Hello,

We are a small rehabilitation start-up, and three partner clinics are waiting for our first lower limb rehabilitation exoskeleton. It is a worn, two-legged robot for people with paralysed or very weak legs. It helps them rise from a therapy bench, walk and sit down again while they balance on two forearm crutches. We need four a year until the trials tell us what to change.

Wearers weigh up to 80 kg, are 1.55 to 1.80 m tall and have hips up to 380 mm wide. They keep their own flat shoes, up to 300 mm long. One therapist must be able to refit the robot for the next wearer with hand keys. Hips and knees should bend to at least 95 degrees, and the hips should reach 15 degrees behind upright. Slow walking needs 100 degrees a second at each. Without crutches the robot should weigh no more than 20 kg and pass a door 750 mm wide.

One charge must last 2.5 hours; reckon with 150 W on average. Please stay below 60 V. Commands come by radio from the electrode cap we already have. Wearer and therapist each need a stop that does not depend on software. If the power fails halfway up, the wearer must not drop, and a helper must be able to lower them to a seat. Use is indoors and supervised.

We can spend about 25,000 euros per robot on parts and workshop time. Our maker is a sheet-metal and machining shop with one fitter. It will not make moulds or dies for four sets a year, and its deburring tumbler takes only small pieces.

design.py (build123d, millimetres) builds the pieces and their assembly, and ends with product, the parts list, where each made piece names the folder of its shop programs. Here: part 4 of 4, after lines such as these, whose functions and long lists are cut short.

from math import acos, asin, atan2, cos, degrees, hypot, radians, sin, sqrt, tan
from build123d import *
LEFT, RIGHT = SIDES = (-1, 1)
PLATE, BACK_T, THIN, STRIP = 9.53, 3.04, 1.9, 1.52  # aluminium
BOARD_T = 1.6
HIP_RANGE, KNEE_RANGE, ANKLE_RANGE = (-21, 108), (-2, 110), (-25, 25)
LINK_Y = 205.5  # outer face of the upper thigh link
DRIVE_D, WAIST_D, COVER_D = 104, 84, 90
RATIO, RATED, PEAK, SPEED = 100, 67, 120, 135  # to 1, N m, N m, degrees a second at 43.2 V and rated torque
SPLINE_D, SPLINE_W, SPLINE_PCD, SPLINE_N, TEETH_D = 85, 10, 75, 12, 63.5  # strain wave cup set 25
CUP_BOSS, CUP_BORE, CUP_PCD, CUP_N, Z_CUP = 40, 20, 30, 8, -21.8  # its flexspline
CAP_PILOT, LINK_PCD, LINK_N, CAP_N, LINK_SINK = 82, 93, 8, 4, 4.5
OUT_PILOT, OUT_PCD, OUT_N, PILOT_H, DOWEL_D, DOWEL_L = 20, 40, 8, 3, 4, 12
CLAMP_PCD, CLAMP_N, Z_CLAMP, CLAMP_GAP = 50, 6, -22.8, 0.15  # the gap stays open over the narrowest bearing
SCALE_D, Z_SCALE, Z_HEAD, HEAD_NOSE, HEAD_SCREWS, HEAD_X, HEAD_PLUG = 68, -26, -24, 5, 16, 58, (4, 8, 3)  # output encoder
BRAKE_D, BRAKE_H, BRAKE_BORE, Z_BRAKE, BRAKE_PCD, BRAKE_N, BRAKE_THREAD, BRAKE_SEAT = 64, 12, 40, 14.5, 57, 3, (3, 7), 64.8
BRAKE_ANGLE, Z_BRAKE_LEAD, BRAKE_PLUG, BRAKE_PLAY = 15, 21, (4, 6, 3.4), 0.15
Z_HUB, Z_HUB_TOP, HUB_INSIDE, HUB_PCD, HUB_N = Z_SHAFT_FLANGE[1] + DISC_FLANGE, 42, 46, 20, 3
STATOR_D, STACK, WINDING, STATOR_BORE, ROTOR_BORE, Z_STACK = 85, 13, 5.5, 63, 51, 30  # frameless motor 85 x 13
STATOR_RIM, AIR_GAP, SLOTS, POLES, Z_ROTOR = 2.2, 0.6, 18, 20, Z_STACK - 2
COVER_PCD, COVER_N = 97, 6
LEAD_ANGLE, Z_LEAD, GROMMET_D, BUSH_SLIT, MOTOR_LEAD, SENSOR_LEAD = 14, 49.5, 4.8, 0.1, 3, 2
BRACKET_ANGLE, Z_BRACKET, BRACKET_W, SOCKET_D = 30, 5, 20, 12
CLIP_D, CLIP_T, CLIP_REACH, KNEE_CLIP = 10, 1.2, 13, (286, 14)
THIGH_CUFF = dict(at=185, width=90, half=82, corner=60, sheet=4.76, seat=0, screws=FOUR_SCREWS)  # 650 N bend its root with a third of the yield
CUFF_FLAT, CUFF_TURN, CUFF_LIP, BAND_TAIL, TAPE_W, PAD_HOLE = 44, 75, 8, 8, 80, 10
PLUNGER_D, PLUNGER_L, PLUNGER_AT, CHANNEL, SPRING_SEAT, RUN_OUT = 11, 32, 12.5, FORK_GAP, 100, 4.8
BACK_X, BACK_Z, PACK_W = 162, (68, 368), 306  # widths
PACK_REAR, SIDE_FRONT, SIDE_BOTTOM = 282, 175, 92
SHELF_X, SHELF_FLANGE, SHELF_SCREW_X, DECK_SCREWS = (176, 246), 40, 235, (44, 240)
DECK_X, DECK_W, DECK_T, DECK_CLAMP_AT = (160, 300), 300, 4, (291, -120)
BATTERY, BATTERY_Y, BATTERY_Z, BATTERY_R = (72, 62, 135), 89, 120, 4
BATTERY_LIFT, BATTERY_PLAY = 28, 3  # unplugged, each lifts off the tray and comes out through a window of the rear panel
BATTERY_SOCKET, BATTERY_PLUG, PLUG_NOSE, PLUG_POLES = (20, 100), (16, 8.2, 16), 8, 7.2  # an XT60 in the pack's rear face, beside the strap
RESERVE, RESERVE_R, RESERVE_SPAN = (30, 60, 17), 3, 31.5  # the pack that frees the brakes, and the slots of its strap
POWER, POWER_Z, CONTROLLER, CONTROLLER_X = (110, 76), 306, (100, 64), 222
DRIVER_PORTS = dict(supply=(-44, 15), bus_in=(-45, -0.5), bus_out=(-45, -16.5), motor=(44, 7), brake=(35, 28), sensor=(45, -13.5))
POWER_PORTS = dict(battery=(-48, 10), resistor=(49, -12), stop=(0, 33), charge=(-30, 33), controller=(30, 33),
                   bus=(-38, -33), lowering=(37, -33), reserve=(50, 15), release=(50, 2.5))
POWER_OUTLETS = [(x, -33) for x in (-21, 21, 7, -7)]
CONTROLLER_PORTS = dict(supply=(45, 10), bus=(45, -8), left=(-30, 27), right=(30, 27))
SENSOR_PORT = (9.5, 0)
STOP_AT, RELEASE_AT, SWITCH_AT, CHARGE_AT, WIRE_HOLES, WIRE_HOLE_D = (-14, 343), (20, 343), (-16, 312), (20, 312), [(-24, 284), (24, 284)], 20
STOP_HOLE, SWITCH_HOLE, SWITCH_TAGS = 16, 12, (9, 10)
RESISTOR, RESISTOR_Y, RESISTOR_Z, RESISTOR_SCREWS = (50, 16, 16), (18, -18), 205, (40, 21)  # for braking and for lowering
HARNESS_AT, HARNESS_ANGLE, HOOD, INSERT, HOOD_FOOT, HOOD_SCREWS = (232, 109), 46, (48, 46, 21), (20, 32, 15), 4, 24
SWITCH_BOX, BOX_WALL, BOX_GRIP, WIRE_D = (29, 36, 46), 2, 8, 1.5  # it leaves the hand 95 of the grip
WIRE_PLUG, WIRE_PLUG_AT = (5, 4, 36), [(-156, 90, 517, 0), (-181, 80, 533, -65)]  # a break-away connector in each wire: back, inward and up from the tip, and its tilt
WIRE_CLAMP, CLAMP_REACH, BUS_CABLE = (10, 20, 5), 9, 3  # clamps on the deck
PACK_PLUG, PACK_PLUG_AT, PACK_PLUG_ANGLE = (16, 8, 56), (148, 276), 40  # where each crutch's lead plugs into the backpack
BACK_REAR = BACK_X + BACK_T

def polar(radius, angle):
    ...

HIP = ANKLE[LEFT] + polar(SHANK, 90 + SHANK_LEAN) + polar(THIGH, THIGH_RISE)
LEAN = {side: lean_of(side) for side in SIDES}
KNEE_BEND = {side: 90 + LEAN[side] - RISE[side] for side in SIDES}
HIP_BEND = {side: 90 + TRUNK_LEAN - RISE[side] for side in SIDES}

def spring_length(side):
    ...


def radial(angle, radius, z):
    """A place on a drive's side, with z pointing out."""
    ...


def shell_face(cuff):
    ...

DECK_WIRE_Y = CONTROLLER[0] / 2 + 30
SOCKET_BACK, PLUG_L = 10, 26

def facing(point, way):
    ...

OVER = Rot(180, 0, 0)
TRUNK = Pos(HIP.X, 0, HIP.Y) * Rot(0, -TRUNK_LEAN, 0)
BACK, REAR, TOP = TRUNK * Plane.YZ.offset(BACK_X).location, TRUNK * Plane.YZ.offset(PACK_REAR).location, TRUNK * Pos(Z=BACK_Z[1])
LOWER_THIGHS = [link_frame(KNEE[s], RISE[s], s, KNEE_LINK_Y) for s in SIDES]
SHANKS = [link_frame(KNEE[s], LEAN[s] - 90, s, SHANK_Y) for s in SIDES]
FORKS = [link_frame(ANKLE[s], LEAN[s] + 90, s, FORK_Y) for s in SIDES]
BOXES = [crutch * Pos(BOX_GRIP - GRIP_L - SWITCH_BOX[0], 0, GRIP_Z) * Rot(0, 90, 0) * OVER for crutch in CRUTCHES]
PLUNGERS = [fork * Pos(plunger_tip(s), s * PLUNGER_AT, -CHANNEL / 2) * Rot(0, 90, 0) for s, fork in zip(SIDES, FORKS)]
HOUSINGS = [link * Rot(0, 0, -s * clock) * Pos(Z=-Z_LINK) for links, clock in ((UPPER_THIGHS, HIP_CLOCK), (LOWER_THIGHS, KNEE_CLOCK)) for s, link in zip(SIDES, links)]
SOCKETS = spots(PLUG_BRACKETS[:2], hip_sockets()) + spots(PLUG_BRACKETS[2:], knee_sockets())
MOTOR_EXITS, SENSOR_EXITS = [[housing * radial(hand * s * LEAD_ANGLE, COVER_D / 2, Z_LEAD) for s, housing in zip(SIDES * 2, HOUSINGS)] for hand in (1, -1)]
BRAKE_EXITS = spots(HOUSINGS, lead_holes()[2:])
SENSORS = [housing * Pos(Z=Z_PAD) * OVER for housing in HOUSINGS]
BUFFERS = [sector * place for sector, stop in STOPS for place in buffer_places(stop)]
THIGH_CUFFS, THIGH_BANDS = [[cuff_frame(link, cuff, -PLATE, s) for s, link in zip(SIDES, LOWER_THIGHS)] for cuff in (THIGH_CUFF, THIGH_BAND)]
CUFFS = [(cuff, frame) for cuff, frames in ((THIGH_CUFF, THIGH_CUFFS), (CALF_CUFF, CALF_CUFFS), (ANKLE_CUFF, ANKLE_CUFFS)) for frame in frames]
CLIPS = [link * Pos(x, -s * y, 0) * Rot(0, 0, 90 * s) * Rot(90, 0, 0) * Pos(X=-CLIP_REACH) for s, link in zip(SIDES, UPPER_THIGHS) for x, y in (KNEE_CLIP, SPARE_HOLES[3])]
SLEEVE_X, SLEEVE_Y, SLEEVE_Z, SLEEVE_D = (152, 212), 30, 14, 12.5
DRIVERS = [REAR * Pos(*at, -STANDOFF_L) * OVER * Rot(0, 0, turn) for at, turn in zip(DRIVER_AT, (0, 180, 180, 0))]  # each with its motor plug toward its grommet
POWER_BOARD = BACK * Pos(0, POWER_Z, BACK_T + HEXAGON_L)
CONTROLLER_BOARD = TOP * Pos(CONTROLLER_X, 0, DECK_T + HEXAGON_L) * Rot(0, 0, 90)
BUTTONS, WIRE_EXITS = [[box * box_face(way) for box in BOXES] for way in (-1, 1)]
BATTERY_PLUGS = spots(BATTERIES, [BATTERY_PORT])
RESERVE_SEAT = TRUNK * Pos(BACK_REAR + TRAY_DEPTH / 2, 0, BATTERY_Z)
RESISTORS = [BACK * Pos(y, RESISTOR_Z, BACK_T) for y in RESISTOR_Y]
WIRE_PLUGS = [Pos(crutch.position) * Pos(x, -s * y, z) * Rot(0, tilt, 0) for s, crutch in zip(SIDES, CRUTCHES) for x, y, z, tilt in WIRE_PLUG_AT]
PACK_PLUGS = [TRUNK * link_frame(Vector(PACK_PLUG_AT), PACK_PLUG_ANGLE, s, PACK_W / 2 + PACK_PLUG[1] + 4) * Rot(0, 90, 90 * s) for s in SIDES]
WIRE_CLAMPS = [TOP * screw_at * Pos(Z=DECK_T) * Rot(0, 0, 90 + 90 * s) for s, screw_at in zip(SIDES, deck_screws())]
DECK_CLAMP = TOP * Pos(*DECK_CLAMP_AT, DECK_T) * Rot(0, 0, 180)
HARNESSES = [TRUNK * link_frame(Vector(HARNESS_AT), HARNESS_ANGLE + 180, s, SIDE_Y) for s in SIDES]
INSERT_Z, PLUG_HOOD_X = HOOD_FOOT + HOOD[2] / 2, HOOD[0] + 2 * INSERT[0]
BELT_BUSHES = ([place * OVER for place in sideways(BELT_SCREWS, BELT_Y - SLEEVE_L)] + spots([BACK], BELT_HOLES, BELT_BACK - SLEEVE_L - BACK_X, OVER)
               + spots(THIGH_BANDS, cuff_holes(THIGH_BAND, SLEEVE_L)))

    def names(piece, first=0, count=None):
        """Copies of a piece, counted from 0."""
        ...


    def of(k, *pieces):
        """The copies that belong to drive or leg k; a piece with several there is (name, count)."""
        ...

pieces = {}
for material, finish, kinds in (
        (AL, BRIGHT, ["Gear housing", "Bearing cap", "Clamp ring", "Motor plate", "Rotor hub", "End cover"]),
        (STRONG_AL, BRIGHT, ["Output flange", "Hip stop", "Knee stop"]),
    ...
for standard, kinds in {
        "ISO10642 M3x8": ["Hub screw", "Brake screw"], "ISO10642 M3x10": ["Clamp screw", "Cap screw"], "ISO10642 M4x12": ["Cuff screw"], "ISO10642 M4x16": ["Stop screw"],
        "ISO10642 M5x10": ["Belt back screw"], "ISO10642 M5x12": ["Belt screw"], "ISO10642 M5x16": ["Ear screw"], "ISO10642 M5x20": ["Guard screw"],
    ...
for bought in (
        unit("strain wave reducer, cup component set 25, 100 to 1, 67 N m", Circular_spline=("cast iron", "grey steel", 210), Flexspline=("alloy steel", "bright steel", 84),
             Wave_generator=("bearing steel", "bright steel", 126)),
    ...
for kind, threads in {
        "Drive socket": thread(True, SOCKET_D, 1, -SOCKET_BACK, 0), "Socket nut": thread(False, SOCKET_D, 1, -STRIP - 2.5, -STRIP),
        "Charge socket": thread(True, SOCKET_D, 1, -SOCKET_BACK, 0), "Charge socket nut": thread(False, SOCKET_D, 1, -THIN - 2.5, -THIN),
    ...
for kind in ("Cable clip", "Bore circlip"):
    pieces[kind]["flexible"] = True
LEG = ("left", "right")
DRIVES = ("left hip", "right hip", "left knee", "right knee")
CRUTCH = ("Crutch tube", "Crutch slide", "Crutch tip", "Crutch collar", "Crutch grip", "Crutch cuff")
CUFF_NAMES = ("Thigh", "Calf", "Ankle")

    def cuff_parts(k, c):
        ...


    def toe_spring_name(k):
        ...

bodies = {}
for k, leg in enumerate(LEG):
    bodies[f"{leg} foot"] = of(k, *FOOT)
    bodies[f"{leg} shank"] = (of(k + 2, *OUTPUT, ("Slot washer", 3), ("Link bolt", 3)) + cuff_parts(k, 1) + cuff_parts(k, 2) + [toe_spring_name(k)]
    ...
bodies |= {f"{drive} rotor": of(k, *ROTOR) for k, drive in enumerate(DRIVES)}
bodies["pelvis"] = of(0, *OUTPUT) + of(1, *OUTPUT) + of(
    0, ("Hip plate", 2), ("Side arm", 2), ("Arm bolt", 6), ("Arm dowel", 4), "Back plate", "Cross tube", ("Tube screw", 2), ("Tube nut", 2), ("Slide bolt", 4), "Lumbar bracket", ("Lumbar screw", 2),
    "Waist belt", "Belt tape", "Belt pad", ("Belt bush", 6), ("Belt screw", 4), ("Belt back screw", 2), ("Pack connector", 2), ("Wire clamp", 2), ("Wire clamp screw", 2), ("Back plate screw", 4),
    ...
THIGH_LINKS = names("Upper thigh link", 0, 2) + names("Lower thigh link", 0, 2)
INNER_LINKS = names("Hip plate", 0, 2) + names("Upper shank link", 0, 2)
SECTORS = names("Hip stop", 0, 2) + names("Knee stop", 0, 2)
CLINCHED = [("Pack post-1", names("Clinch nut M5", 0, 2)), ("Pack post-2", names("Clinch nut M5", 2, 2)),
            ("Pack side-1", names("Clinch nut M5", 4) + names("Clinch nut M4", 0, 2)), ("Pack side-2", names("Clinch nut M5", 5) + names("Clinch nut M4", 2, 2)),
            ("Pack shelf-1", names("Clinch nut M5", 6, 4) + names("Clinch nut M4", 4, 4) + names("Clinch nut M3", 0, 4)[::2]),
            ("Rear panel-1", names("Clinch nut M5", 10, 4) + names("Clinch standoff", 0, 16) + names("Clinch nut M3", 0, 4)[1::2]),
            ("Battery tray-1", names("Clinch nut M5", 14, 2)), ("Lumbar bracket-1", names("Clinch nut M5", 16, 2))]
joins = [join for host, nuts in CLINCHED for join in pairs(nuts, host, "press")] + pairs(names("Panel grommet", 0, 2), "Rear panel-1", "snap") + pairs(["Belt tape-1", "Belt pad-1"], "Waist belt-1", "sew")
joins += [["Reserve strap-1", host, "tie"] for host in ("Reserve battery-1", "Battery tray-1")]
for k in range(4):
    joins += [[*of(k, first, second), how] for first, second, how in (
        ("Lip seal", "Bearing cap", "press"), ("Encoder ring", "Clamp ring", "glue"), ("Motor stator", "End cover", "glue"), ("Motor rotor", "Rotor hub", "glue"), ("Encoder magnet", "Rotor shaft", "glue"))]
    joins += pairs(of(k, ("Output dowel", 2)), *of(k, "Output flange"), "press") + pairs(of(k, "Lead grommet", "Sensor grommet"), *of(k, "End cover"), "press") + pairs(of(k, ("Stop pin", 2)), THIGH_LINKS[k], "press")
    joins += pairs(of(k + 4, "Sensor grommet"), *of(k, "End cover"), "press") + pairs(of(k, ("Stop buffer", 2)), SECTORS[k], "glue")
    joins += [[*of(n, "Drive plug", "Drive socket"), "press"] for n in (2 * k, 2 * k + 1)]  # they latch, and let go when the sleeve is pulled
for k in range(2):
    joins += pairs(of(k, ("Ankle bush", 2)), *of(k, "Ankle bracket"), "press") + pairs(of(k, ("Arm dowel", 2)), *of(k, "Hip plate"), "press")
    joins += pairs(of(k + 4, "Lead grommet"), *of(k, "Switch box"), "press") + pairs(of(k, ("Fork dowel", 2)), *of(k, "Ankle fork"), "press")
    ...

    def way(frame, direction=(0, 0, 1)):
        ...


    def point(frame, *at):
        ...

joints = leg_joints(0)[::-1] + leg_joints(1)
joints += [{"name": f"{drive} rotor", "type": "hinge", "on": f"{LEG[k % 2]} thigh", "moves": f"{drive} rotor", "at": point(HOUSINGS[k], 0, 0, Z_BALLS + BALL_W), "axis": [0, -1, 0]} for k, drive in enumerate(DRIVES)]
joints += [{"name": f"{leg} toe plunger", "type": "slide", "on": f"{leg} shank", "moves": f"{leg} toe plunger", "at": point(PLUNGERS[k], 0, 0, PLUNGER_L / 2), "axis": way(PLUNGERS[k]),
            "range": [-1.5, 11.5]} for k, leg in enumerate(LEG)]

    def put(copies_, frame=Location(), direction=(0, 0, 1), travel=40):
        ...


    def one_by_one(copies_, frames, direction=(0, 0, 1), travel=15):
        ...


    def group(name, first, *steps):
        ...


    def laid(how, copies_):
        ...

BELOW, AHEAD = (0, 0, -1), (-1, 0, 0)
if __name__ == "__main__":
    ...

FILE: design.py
    def drive_steps(k):
        name, frame, bracket = DRIVES[k], HOUSINGS[k], of(k % 2, "Hip plug bracket" if k < 2 else "Knee plug bracket")

        def top(*kinds, travel=40):
            return put(of(k, *kinds), frame, travel=travel)

        def under(*kinds):
            return put(of(k, *kinds), frame, BELOW)

        def sides(angle):
            return [frame * radial(hand * angle, 0, 0) for hand in (-1, 1)]

        # Each lead belongs to its stator, brake, encoder or read head, and ends in loose crimp contacts. Those of stator and encoder are fed out through the cover's
        # holes on the bench; the brake's, 100 long, while the cover is held above the rotor. The slit bushes and the sockets follow from outside, and nothing is cut.
        return [
            group(f"{name} rotor", of(k, "Motor plate"), *[put(of(n, "Rotor bearing outer ring", "Rotor bearing inner ring"), frame) for n in (2 * k, 2 * k + 1)], top("Bearing shim"),
                  top("Bore circlip"), top("Rotor shaft"), top("Brake body", "Brake disc", "Brake hub"), under(("Brake screw", BRAKE_N)),
                  under("Rotor spacer"), put(of(k, "Key"), frame, (0, 1, 0), 5), under("Wave generator"), under("Shaft washer"), under("Shaft screw"),
                  top("Rotor hub"), top(("Hub screw", HUB_N)), top("Motor rotor"), top("Encoder magnet")),
            group(f"{name} cover", of(k, "End cover"), under("Encoder board"), under(("Encoder screw", 2)), under("Motor stator", "Motor windings")),
            *[group(f"socket {n + 1}", of(n, "Drive socket"), put(of(n, "Socket nut"), SOCKETS[n], BELOW, 9)) for n in (2 * k, 2 * k + 1)],
            group(f"{name} drive", of(k, "Bearing cap"), top("Lip seal"), top("Crossed roller outer ring", "Crossed roller inner ring"), under("Output flange"), under(("Output dowel", 2)),
                  top("Clamp ring"), top(("Clamp screw", CLAMP_N)), top("Encoder ring"), top("Gear housing"), under(("Cap screw", CAP_N)), top("Friction shim"), top("Flexspline"), top("Flexspline washer"),
                  top(("Flexspline screw", CUP_N), travel=50), top("Circular spline"), put([f"@{name} rotor"], frame), top(("Spline screw", SPLINE_N)), top("O-ring"),
                  put([f"@{name} cover"], frame), top(("Cover screw", COVER_N)),
                  *one_by_one(of(k, "Lead grommet", "Sensor grommet") + of(k + 4, "Sensor grommet"), [MOTOR_EXITS[k], SENSOR_EXITS[k], BRAKE_EXITS[k]]),
                  *[put(of(k, kind), frame, (1, 0, 0)) for kind in ("Read head O-ring", "Encoder read head", ("Read head screw", 2))],
                  put(bracket, frame, (1, 0, 0)), *one_by_one(of(k, ("Bracket screw", 2)), sides(BRACKET_ANGLE)),
                  *[put([f"@socket {n + 1}"], SOCKETS[n], (1, 0, 0), 20) for n in (2 * k, 2 * k + 1)])]

    def link_steps(k):
        """A thigh link with its drive and stop, and the link on the drive's output."""
        frame = HOUSINGS[k]
        return [group(f"{DRIVES[k]} stop", [SECTORS[k]], *one_by_one(of(k, ("Stop buffer", 2)), BUFFERS[2 * k:], travel=8)),
                group(f"{DRIVES[k]} joint", [THIGH_LINKS[k]], put(of(k, ("Stop pin", 2)), frame, BELOW), put([f"@{DRIVES[k]} drive"], frame),
                      *[put(copies_, frame, BELOW) for copies_ in (of(k, ("Housing screw", LINK_N)), [f"@{DRIVES[k]} stop"], of(k, "Stop screw"), [INNER_LINKS[k]],
                                                                   of(k, ("Output screw", OUT_N)), of(k, "Pinch guard"), of(k, "Guard screw"))])]

    INSIDE = (0, -1, 0)

    def cuff_steps(k, c):
        shell, pad, band, tape, *fixings = cuff_parts(k, c)
        frame, screws = CUFFS[2 * c + k][1], fixings[:4]
        lined = group(f"{LEG[k]} {CUFF_NAMES[c].lower()} shell", [shell], put([pad], frame, travel=110), *[put([tape], frame, (1, -1, 0), 25)] * bool(c))
        fitted = put([f"@{lined['group']}"], frame, INSIDE, 20)
        if c:
            return [lined, put(fixings[4:], frame, INSIDE, 5), fitted, laid("wound", [band]), put(screws, frame, INSIDE, 20)]
        return [lined, fitted, put(screws, frame, INSIDE, 20), laid("wound", [band]), put([tape], frame, travel=70),
                *[put(copies_, frame, INSIDE, 15) for copies_ in (fixings[4:6], fixings[6:8], fixings[8:])]]

    def leg_steps(k):
        leg, out, button = LEG[k], SHANKS[k], ("Crutch stop", "Crutch button")[k]
        return [
            group(f"{leg} foot", of(k, "Foot plate"), put(of(k, "Foot ear", "Heel post")), put(of(k, ("Ear screw", 6)), direction=BELOW), laid("threaded", of(k, "Toe strap", "Instep strap")),
                  put(of(k, "Sole"), direction=BELOW), put(of(k, "Ankle bracket"), out), *one_by_one(of(k, ("Ankle bush", 2)), [out, out * OVER]), put(of(k, ("Foot screw", 2)), out, BELOW, 25),
                  laid("threaded", of(k, "Heel strap"))),
            group(f"{leg} lower leg", of(k, "Ankle fork"), put(of(k, ("Fork dowel", 2)), out), put(of(k, "Toe plunger"), out), put([toe_spring_name(k)], out), put(of(k, "Lower shank link"), out),
                  put(of(k, ("Fork bolt", 2)), out), put([f"@{leg} foot"], FORKS[k], AHEAD), put(of(k, "Ankle pin"), out), put(of(k, "Ankle clip"), FORKS[k], AHEAD, 15), *cuff_steps(k, 2), *cuff_steps(k, 1)),
            group(f"{leg} leg", [f"@{leg} knee joint"], *cuff_steps(k, 0), put([f"@{leg} hip joint"], out), put(of(k, ("Slot washer", 3)), out), put(of(k, ("Link bolt", 3)), out),
                  put([f"@{leg} lower leg"], out, BELOW, 10), put(of(k + 2, ("Slot washer", 3)), out), put(of(k + 2, ("Link bolt", 3)), out),
                  put(of(k, ("Cable clip", 2)), out), put(of(k, ("Clip screw", 2)), out), put(of(k, "Cable sleeve"), out)),
            group(f"{leg} switch", of(k, "Switch box"), {"put": of(0, f"{button} nut"), "path": [way(BOXES[k], (SWITCH_BOX[2] / 2 - 4, 0, 0)), way(BOXES[k], (0, 0, -SWITCH_BOX[0]))]},
                  put(of(0, button), BUTTONS[k]), put(of(k + 4, "Lead grommet"), WIRE_EXITS[k]))]

    FLANK = [TRUNK * facing((0, 0, 0), (0, s, 0)) for s in SIDES]
    INWARD = [flank * OVER for flank in FLANK]
    NUT_WAYS = {"Pack post-1": [BACK] * 2, "Pack post-2": [BACK] * 2, "Pack side-1": [INWARD[0]] * 3, "Pack side-2": [INWARD[1]] * 3,
                "Pack shelf-1": [INWARD[0]] * 2 + [INWARD[1]] * 2 + [TOP * OVER] * 4 + INWARD, "Rear panel-1": [INWARD[0]] * 2 + [INWARD[1]] * 2 + [BACK] * 16 + INWARD,
                "Battery tray-1": [BACK] * 2, "Lumbar bracket-1": [BACK] * 2}
    order = [step for k in range(4) for step in (*drive_steps(k), *link_steps(k))] + leg_steps(0) + leg_steps(1)
    order += [group(host[:-2].lower() + host[-2:], [host], *one_by_one(nuts, NUT_WAYS[host])) for host, nuts in CLINCHED]
    order += [
        group("panel", ["@rear panel-1"], put(names("Panel grommet", 0, 2), REAR), put(of(0, "Stop button body", "Stop button head"), REAR), put(of(0, "Stop button nut"), REAR, BELOW),
              put(of(0, "Stop button contacts"), REAR, BELOW), put(of(0, "Main switch"), REAR, BELOW), put(of(0, "Main switch nut"), REAR),
              put(of(0, "Charge socket"), REAR), put(of(0, "Charge socket nut"), REAR, BELOW), put(of(0, "Release button"), REAR), put(of(0, "Release button nut"), REAR, BELOW),
              put(names("Driver board", 0, 4), REAR, BELOW), put(names("Board screw", 0, 16), REAR, BELOW)),
        group("deck", ["Deck-1"], put(names("Hexagon standoff", 0, 4), TOP), put(names("Standoff screw", 0, 4), TOP, BELOW), put(["Controller board-1"], TOP), put(names("Board screw", 20, 4), TOP),
              put(["Bus clamp-1"], TOP), put(["Bus clamp screw-1"], TOP), put(["Bus clamp nut-1"], TOP, BELOW)),
        group("backpack", ["Back plate-1"], put(["@battery tray-1"], BACK), put(["@lumbar bracket-1"], BACK, BELOW), put(names("Lumbar screw", 0, 2), BACK, BELOW),
              put(["@pack post-1"], BACK), put(["@pack post-2"], BACK), put(names("Post screw", 0, 4), BACK, BELOW), put(of(0, "Braking resistor", "Lowering resistor"), BACK), put(names("Resistor screw", 0, 4), BACK),
              put(["Reserve battery-1"], TOP, travel=20), laid("threaded", ["Reserve strap-1"]),
              put(names("Hexagon standoff", 4, 4), BACK), put(names("Back plate screw", 0, 4), BACK, BELOW),
              put(["Power board-1"], BACK), put(names("Board screw", 16, 4), BACK), put(["Cross tube-1"], BACK, BELOW), put(names("Tube screw", 0, 2), BACK, BELOW), put(names("Tube nut", 0, 2), BACK),
              *one_by_one(names("Side arm", 0, 2), FLANK, travel=120), put(names("Slide bolt", 0, 4), BACK), put(["@pack side-1"], BACK), put(["@pack side-2"], BACK), put(["@pack shelf-1"], TOP), put(["@panel"], BACK),
              *[put(of(k, ("Side screw", 2), ("Corner screw", 2)) + names("Side screw", 4 + 3 * k, 3), FLANK[k]) for k in range(2)], put(["@deck"], TOP), put(names("Deck screw", 0, 2), TOP),
              put(names("Wire clamp", 0, 2), TOP), put(names("Wire clamp screw", 0, 2), TOP),
              *[step for k in range(2) for step in (put(of(k, "Harness socket hood", "Harness socket"), FLANK[k]), put(of(k, ("Hood screw", 2)), FLANK[k]))]),
        {"put": ["@left leg"]}, put(["@backpack"], TOP, travel=60), put(of(0, ("Arm dowel", 2), ("Arm bolt", 3)), FLANK[0]), put(["@right leg"], TOP, BELOW, 60), put(of(1, ("Arm dowel", 2), ("Arm bolt", 3)), FLANK[1]),
        laid("wound", ["Waist belt-1"]), *one_by_one(names("Belt bush", 0, 6), BELT_BUSHES), *one_by_one(names("Belt screw", 0, 4) + names("Belt back screw", 0, 2), BELT_BUSHES, travel=20),
        put(["Belt tape-1"], TOP, travel=90), put(["Belt pad-1"], TOP, travel=90),
        *one_by_one(names("Drive plug", 0, 8), SOCKETS), *[put(of(k, "Harness plug", "Harness plug hood"), HARNESSES[k], (1, 0, 0), 15) for k in range(2)],
        *[step for k in range(2) for step in (put(of(k, *CRUTCH), FLANK[k], travel=60), put([f"@{LEG[k]} switch"], BOXES[k]), put(of(k, ("Wire connector", 2), "Pack connector"), FLANK[k]))],
        {"put": names("Battery", 0, 2), "path": [way(TOP, (0, 0, BATTERY_LIFT)), way(REAR, (0, 0, PACK_REAR - BACK_X))]}, laid("threaded", names("Battery strap", 0, 2)),
        put(names("Battery plug", 0, 2), REAR, travel=55)]

    # Rails:  43.2 V (36 to 50.4), 30 A: two plugged packs in series, main switch, then fuse and DC contactor on the power board, and a two-core cable to each driver.
    #         The drivers report their draw over CAN; the controller holds the sum under 25 A, which is two knees at their peak, and its buzzer warns of a low pack.
    #         43.2 V, 0.15 A, fused at 0.75 A: ahead of the contactor, through the bus cable to the drivers' logic. So the precharge fills only the capacitors,
    #         to within 1 V in 2 s, and the encoders are still read after a stop.
    #         12 V, 0.5 A: converter on the power board, ahead of the contactor; feeds the controller and the stop circuit.
    #         5 V and 3.3 V, 0.2 A: regulators on controller and drivers, for logic, radio, inertial sensor and encoders.
    #         23.7 V, 1.4 A, fused at 2 A: the reserve pack, which the power board keeps charged; it feeds only the release.
    # Motors: 11.3 A peak, which is 1.72 N m, each from its own driver: motor cable, harness connector, leg cable, motor socket, three leads into the cover.
    # Brakes and winding thermistors: a plug of their own on each driver, behind a fuse of 0.75 A, then four cores of the motor cable. The driver pulses the 24 V coil
    #         to 0.33 A to lift it (67% duty on a flat pack) and to 0.2 A to hold it, and measures that current: no joint moves unless all four coils draw it.
    # Rotor and output encoders: each on its own SSI link (RS-422) to the same driver, by the shielded sensor cable. There are no fans.
    # Stop circuit: 12 V through the therapist's button on the rear panel and the wearer's on the left crutch, both normally closed, so that a parted lead stops too.
    #         It feeds the coils of contactor and precharge relay and, through the controller's enable and the bus cable, all gate drivers and brake outputs:
    #         when it opens, or the supply fails, the bridges go dead and the brakes hold.
    # Release: a helper turns the main switch off, whose second pole then joins the reserve to the button beside the stop. While that is held, the reserve lifts all four
    #         brakes through the bus cable, with no processor, and the lowering resistor loads the motors: the wearer sinks to a seat at 30 degrees a second at most.
    # Braking resistor: switched on the power board. The right crutch's button is a controller input. Each crutch has a thin red and black pair.
    # Charge socket: 2 A, through a diode, a fuse and the main switch to the packs, which are charged with that switch on and the stop button pressed.
    def on(body, frame, *corners):
        return [(body, (frame * Pos(corner)).position) for corner in corners]

    def cable(d, colour, *runs, radius=None):
        """A cable along corners, each rounded as widely as the radius and its neighbours allow."""
        corners = [corner for run in runs for corner in run]
        legs = [b[1] - a[1] for a, b in zip(corners, corners[1:])]
        turns = [0] + [tan(radians(a.get_angle(b) / 2)) for a, b in zip(legs, legs[1:])] + [0]
        widest = [leg.length / max(turns[k] + turns[k + 1], 0.01) for k, leg in enumerate(legs)]
        stations = [(*corners[0], legs[0])]
        for k, (body, corner) in enumerate(corners[1:-1]):
            reach = turns[k + 1] * min(radius or 5 * d, widest[k], widest[k + 1])
            stations += [(body, corner + leg.normalized() * reach * hand, leg) for hand, leg in zip((-1, 1), legs[k:k + 2])]
        stations.append((*corners[-1], legs[-1]))
        kept = [stations[0]] + [b for a, b in zip(stations, stations[1:]) if (b[1] - a[1]).length > 0.5]
        return {"d": d, "finish": f"{colour} rubber", "through": [[body, [round(v, 2) for v in at], [round(v, 3) for v in heading.normalized()]] for body, at, heading in kept]}

    def pack(*corners):
        return on("pelvis", TRUNK, *corners)

    def plug(frame, at, lift):
        """Square off a board, from its plug."""
        return on("pelvis", frame, (*at, BOARD_T), (*at, BOARD_T + lift))

    def round_drive(k, *corners):
        """Corners (radius, angle, z) on drive k; the motor socket lies at negative angles."""
        return on(f"{LEG[k % 2]} thigh", HOUSINGS[k], *[polar(r, -SIDES[k % 2] * angle) + Vector(0, 0, z) for r, angle, z in corners])

    def socket_axis(k, n, *heights):
        return on(f"{LEG[k % 2]} thigh", SOCKETS[2 * k + n], *[(0, 0, z) for z in heights])

    LEG_CABLE, SUPPLY_CABLE, BATTERY_LEAD = 4.4, 4, 3.5  # diameters
    cables = []
    for k in range(4):
        hip = k < 2
        motor_way = [] if hip else [(68, -19, 22)]
        sensor_way = [] if hip else [(62, 40, 24)]
        cables += [
            cable(MOTOR_LEAD, "#8a5a5a", round_drive(k, (STATOR_D / 2 - STATOR_RIM - 1, -LEAD_ANGLE, Z_LEAD), (60 + 1.5 * hip, -LEAD_ANGLE, Z_LEAD), *motor_way),
                  socket_axis(k, 0, -SOCKET_BACK - 13.5, -SOCKET_BACK)),
            cable(SENSOR_LEAD, "grey", on(f"{LEG[k % 2]} thigh", SENSORS[k], *[(SENSOR_PORT[0] + x, 0, BOARD_T + 1.2) for x in (2, 9)]),
                  round_drive(k, (28, LEAD_ANGLE, Z_LEAD), (58, LEAD_ANGLE, Z_LEAD), *sensor_way), socket_axis(k, 1, -SOCKET_BACK - 11, -SOCKET_BACK)),
            cable(SENSOR_LEAD, "grey", round_drive(k, (HEAD_X - 2.5, 0, Z_HEAD + 4.5 + HEAD_PLUG[2]), (HEAD_X - 2.5, 0, Z_HEAD + 14), *([] if hip else [(61, 22, -8), (64, 44, -2)])),
                  socket_axis(k, 1, -SOCKET_BACK - 10, -SOCKET_BACK)),
            cable(SENSOR_LEAD, "grey", on(f"{LEG[k % 2]} thigh", BRAKE_EXITS[k], (0, 0, (BRAKE_D - COVER_D) / 2 + BRAKE_PLUG[0]), (0, 0, 26), (-21, 0, 26)),
                  round_drive(k, (58, -2 if hip else -27, Z_BRAKE_LEAD + 21)), socket_axis(k, 0, -SOCKET_BACK - 10, -SOCKET_BACK))]

    def through_panel(k, across, up):
        """Out through grommet k, that far off its middle."""
        return pack(*[(PACK_REAR + x, WIRE_HOLES[k][0] + across, WIRE_HOLES[k][1] + up) for x in (-44, 32)])

    for k, s in enumerate(SIDES):
        thigh, lanes = f"{LEG[k]} thigh", [-s * y for y in (-12, -4, 4, 12)]

        def hood(x, lane):
            return on("pelvis", HARNESSES[k], *[(at, lanes[lane], INSERT_Z) for at in x])

        def hip_loop(body, *corners):
            """Corners (x, y, z) from the hip axis, level with the floor."""
            return on(body, Pos(HIP.X, 0, HIP.Y), *[(x, s * y, z) for x, y, z in corners])

        lower_end = (PLUG_HOOD_X + HOOD[0] / 2, PLUG_HOOD_X + HOOD[0] / 2 + 16)
        for n, (d, port) in enumerate(((LEG_CABLE, "motor"), (LEG_CABLE, "sensor"))):
            step, lane = 6 * n, (n - 0.5) * (LEG_CABLE + 0.2)
            for joint in range(2):
                hang = [(340 + step, s * 112, 104 + step), (378 + step, s * 170, 118 + step), (342, s * (172 + step), 214)] if joint else [(332 + step, s * (150 + step), 216)]
                driver, up, into_hood = DRIVERS[k + 2 * joint], 1 - 2 * joint, hood((-HOOD[0] / 2 - 62, -HOOD[0] / 2), 2 * joint + n)
                cables.append(cable(d, "black", plug(driver, DRIVER_PORTS[port], 34 + 8 * n), through_panel(k, -s * lane, up * (LEG_CABLE + 0.2) / 2), pack(*hang), into_hood, radius=40))
                if port == "motor":  # the cores of brake and thermistor part from it inside the pack
                    cables.append(cable(SENSOR_LEAD, "black", plug(driver, DRIVER_PORTS["brake"], 24), through_panel(k, 0, up * 5.5), pack(*hang), into_hood, radius=40))
            cables.append(cable(d, "black", hood(lower_end, n), hip_loop("pelvis", (122 + step, 205, -5), (90 + step, 196, -104), (156 + step, 214, -108)),
                                socket_axis(k, n, PLUG_L + 44 + step, PLUG_L), radius=40))
            way_round = [(92, -84, -10)] if n == 0 else [(86, -112, -20), (70, -160, -12), (70, -205, -6), (84, -236, 2)]
            cables.append(cable(d, "grey" if n else "black", hood(lower_end, 2 + n), hip_loop("pelvis", (134 + step, 200, 0), (184 + step, 200, -72), (124, 208 + step, -128)),
                                hip_loop(thigh, (30, LINK_Y + 6 + step, -72)),
                                on(thigh, CLIPS[2 * k + 1], *[(0, CLIP_D / 2 + CLIP_T + lane, s * z) for z in (-22, 22)]),
                                on(thigh, LOWER_THIGHS[k], *[(x, s * SLEEVE_Y, SLEEVE_Z + lane) for x in (SLEEVE_X[1] + 14, SLEEVE_X[0] - 8)]),
                                on(thigh, CLIPS[2 * k], *[(0, CLIP_D / 2 + CLIP_T + lane, s * z) for z in (-12, 10)]),
                                round_drive(k + 2, *way_round), socket_axis(k + 2, n, PLUG_L + 14, PLUG_L), radius=40))
        for pole, colour in ((-1, "#a8323c"), (1, "black")):
            side, (port_x, port_y) = pole * WIRE_D / 2, CONTROLLER_PORTS[LEG[k]]
            box = on("left foot", BUTTONS[k], (2.5 * pole, 0, -23.2)) + on("left foot", WIRE_EXITS[k], (0, side, -8), (0, side, 30))
            hang = on("left foot", WIRE_PLUGS[2 * k + (pole > 0)], (0, 0, WIRE_PLUG[2] + 18), (0, 0, -22), (36, 0, -22))
            rise = (pack(*[(x + pole, s * y, z) for x, y, z in ((-60, 300, 75), (104, 205, 150))]) + on("pelvis", PACK_PLUGS[k], *[(1.25 * pole, 0, z) for z in (-24, PACK_PLUG[2] + 18)])
                    + pack((140 + pole, s * 162, 358)))
            clamp = on("pelvis", WIRE_CLAMPS[k], *[(s * x, CLAMP_REACH + side, WIRE_D / 2) for x in (52, -22)])
            cables.append(cable(WIRE_D, colour, box, hang, rise, clamp, plug(CONTROLLER_BOARD, (port_x + pole, port_y), 38)[::-1], radius=15))
    supply_ways = [[(226, -76, 304)], [(226, 76, 304)], [], [(226, -30, 200)]]
    for outlet, driver, corners in zip(POWER_OUTLETS, DRIVERS, supply_ways):
        cables.append(cable(SUPPLY_CABLE, "black", plug(POWER_BOARD, outlet, 40), pack(*corners), plug(driver, DRIVER_PORTS["supply"], 30)[::-1]))
    chain = [DRIVERS[k] for k in (1, 2, 3, 0)]
    bus_ways = [[(244, 46, 298)], [], [(246, -50, 206), (246, -50, 292), (244, -100, 300)]]
    cables += [cable(BUS_CABLE, "grey", plug(a, DRIVER_PORTS["bus_out"], 28), pack(*corners), plug(b, DRIVER_PORTS["bus_in"], 28)[::-1]) for a, b, corners in zip(chain, chain[1:], bus_ways)]
    deck_x, top = sum(SHELF_X) / 2, BATTERY_Z + BATTERY[2]
    battery_y, battery_z = POWER_PORTS["battery"]
    plug_y = [s * BATTERY_Y + BATTERY_SOCKET[0] for s in SIDES]

    def pole_of(k, plus):
        """Out of a pack's plug and up past the pack's top, where the lead lies loose."""
        reach = BATTERY_PLUG[2] + (12 if plus else 18)
        return on("pelvis", BATTERY_PLUGS[k], *[(PLUG_POLES / 2 * (-1 if plus else 1), 0, z) for z in (BATTERY_PLUG[2], reach)]) + pack(
            (BACK_REAR + THIN + BATTERY[0] + reach, plug_y[k] - (0 if plus else 7), top + (10 if plus == bool(k) else 18)))

    def tag(column, row, lift):
        """Square off a tag of the main switch; the lower row is the packs' pole."""
        return on("pelvis", REAR * Pos(*SWITCH_AT, -THIN), *[(column * SWITCH_TAGS[0], row * SWITCH_TAGS[1] / 2, -27 - z) for z in (0, lift)])

    def release_tag(hand):
        return on("pelvis", REAR * Pos(RELEASE_AT), *[(2.5 * hand, 0, z) for z in (-23.2, -42 - 4 * hand)])

    def resistor_end(k, end):
        return on("pelvis", RESISTORS[k], *[(0, end * (RESISTOR[0] / 2 + y), RESISTOR[2] / 2) for y in (10, 22)])

    def pin(port, along_y, lift):
        y, z = POWER_PORTS[port]
        return plug(POWER_BOARD, (y + along_y, z) if port == "lowering" else (y, z + along_y), lift)[::-1]

    cables += [
        cable(BUS_CABLE, "black", plug(CONTROLLER_BOARD, CONTROLLER_PORTS["bus"], 22), pack((270, 20, BACK_Z[1] + 30)),
              on("pelvis", DECK_CLAMP, *[(x, CLAMP_REACH, BUS_CABLE / 2) for x in (42, -24)]), pack((DECK_X[1] + 6, -110, 310)), through_panel(0, -5.7, 0)[::-1], pack((232, 40, 274), (236, 90, 300)),
              plug(chain[0], DRIVER_PORTS["bus_in"], 34)[::-1]),
        cable(BUS_CABLE, "grey", plug(CONTROLLER_BOARD, CONTROLLER_PORTS["supply"], 26), pack((deck_x, DECK_WIRE_Y, BACK_Z[1] + 44), (deck_x, DECK_WIRE_Y, POWER_Z + 28)),
              plug(POWER_BOARD, POWER_PORTS["controller"], 28)[::-1]),
        cable(BUS_CABLE, "grey", plug(POWER_BOARD, POWER_PORTS["bus"], 22), pack((204, -84, 300), (214, -128, 340)), plug(chain[-1], DRIVER_PORTS["bus_out"], 36)[::-1]),
        cable(BATTERY_LEAD, "red", pole_of(0, True), pack((221, plug_y[0], top + 18)), tag(-1, -1, 30)[::-1]),
        cable(BATTERY_LEAD, "red", tag(0, -1, 16), plug(POWER_BOARD, (battery_y, battery_z + PLUG_POLES / 2), 30)[::-1]),
        cable(BATTERY_LEAD, "black", pole_of(1, False), pack((221, plug_y[1] - 7, top + 18), (218, 60, POWER_Z - 4), (221, -15, POWER_Z - 6)), plug(POWER_BOARD, (battery_y, battery_z - PLUG_POLES / 2), 42)[::-1]),
        cable(BATTERY_LEAD, "red", pole_of(0, False), pack((208, plug_y[0] - 7, top + 10), (208, plug_y[1], top + 10)), pole_of(1, True)[::-1]),
        *[cable(WIRE_D, colour, on("pelvis", RESERVE_SEAT, *[(x, RESERVE[1] / 2 + y, RESERVE[2] / 2) for y in (0, 20)]), pack((200 + x, 52, 250), (216 + x, 54, 290)), pin("reserve", x, 36 + x))
          for x, colour in ((-2, "red"), (2, "black"))],
        cable(WIRE_D, "red", tag(0, 1, 24), pin("release", -3, 42)),
        cable(WIRE_D, "red", tag(1, 1, 14), release_tag(-1)[::-1]),
        cable(WIRE_D, "red", release_tag(1), pin("release", 3, 46)),
        cable(BUS_CABLE, "black", pack((PACK_REAR - 34, STOP_AT[0] + 4.4, STOP_AT[1] + 6.6), (PACK_REAR - 54, STOP_AT[0] + 4.4, STOP_AT[1] + 6.6)), plug(POWER_BOARD, POWER_PORTS["stop"], 24)[::-1]),
        cable(BUS_CABLE, "black", pack((PACK_REAR - SOCKET_BACK, *CHARGE_AT), (PACK_REAR - 56, *CHARGE_AT)), plug(POWER_BOARD, POWER_PORTS["charge"], 40)[::-1]),
        cable(SENSOR_LEAD, "red", resistor_end(0, 1), pack((200, 58, 256)), pin("resistor", 2.5, 28)),
        cable(SENSOR_LEAD, "black", resistor_end(0, -1), pack((193, 38, 160), (194, 44, 250)), pin("resistor", -2.5, 20)),
        cable(MOTOR_LEAD, "red", resistor_end(1, 1), pack((200, 4, 250)), pin("lowering", -2.5, 24)),
        cable(MOTOR_LEAD, "black", resistor_end(1, -1), pack((199, -6, 160), (203, 30, 232)), pin("lowering", 2.5, 26))]

    def stance(lean, trunk, left, right):
        angles = {"left ankle": lean - LEAN[LEFT], "left knee": left - KNEE_BEND[LEFT], "left hip": trunk + left - lean - HIP_BEND[LEFT],
                  "right hip": right[0] - HIP_BEND[RIGHT], "right knee": right[1] - KNEE_BEND[RIGHT], "right ankle": right[2] - LEAN[RIGHT]}
        return {joint: round(angle, 1) for joint, angle in angles.items()}

    seat_of_thigh = (CUFF_FLAT / 2 + THIGH_CUFF["corner"], -shell_face(THIGH_CUFF) - THIGH_CUFF["half"], 0)
    STANDING = stance(3, 4, 6, (7, 6, 3))
    product = {
        "name": "Lower limb rehabilitation exoskeleton",
        "yearly": 4,
        "pieces": pieces,
        "bodies": bodies,
        "joins": joins,
        "joints": joints,
        "stops": [{"joint": f"{leg} ankle", "at": round(end - LEAN[SIDES[k]], 2), "between": of(k, "Ankle bracket", "Ankle fork")} for k, leg in enumerate(LEG) for end in ANKLE_RANGE],
        "couples": [{"follows": f"{drive} rotor", "drive": drive, "ratio": -RATIO, "between": of(k, "Wave generator", "Flexspline"), "unit": True} for k, drive in enumerate(DRIVES)],
        "followers": [{"joint": f"{leg} toe plunger", "between": of(k, "Toe plunger", "Ankle bracket"), "toward": -1} for k, leg in enumerate(LEG)],
        "springs": [{"copy": toe_spring_name(k), "from": [f"{leg} toe plunger", point(PLUNGERS[k], 0, 0, PLUNGER_L)], "to": [f"{leg} shank", point(PLUNGERS[k], 0, 0, PLUNGER_L + spring_length(SIDES[k]))]}
                    for k, leg in enumerate(LEG)],
        # A wearer of 80 kg and 1.8 m asks 84 N m of each knee in rising and the robot's own weight 26, before the crutches take their share
        "drives": [{"joint": drive, "by": of(k, "Motor stator", "Motor rotor"), "rated": RATED, "peak": PEAK, "speed": SPEED, "brake": True} for k, drive in enumerate(DRIVES)],
        "balances": True,
        "beside": of(0, *CRUTCH) + of(1, *CRUTCH),  # held by the wearer
        "cables": cables,
        "order": order,
        "show": [
            {"move": STANDING, "seconds": 1.5},
            {"move": stance(5, 5, 6, (42, 62, 14)), "seconds": 0.9},
            {"move": stance(14, 5, 8, (27, 8, -6)), "seconds": 0.8},
            {"move": stance(5, 5, 6, (30, 52, 16)), "seconds": 0.7},
            {"move": STANDING, "seconds": 0.7},
            {"move": dict.fromkeys(STANDING, 0), "seconds": 1.5}],
        "carries": [{"on": names("Foot plate", 0, 2), "newtons": 800}],  # a wearer of 80 kg
        "spec": {"grams": 20000,
                 "volts": 43.2, "watts": 150, "run_hours": 2.5,
                 "loads": [{"on": "Thigh shell-1", "newtons": 650, "way": way(THIGH_CUFFS[0], (1, 0, 0)), "at": point(THIGH_CUFFS[0], *seat_of_thigh)},  # the thigh, as the knee's peak torque lifts it
                           {"joint": "right ankle", "newton_metres": 128}]},  # the shank on its stop, wearer and robot on the ball of one foot
    }
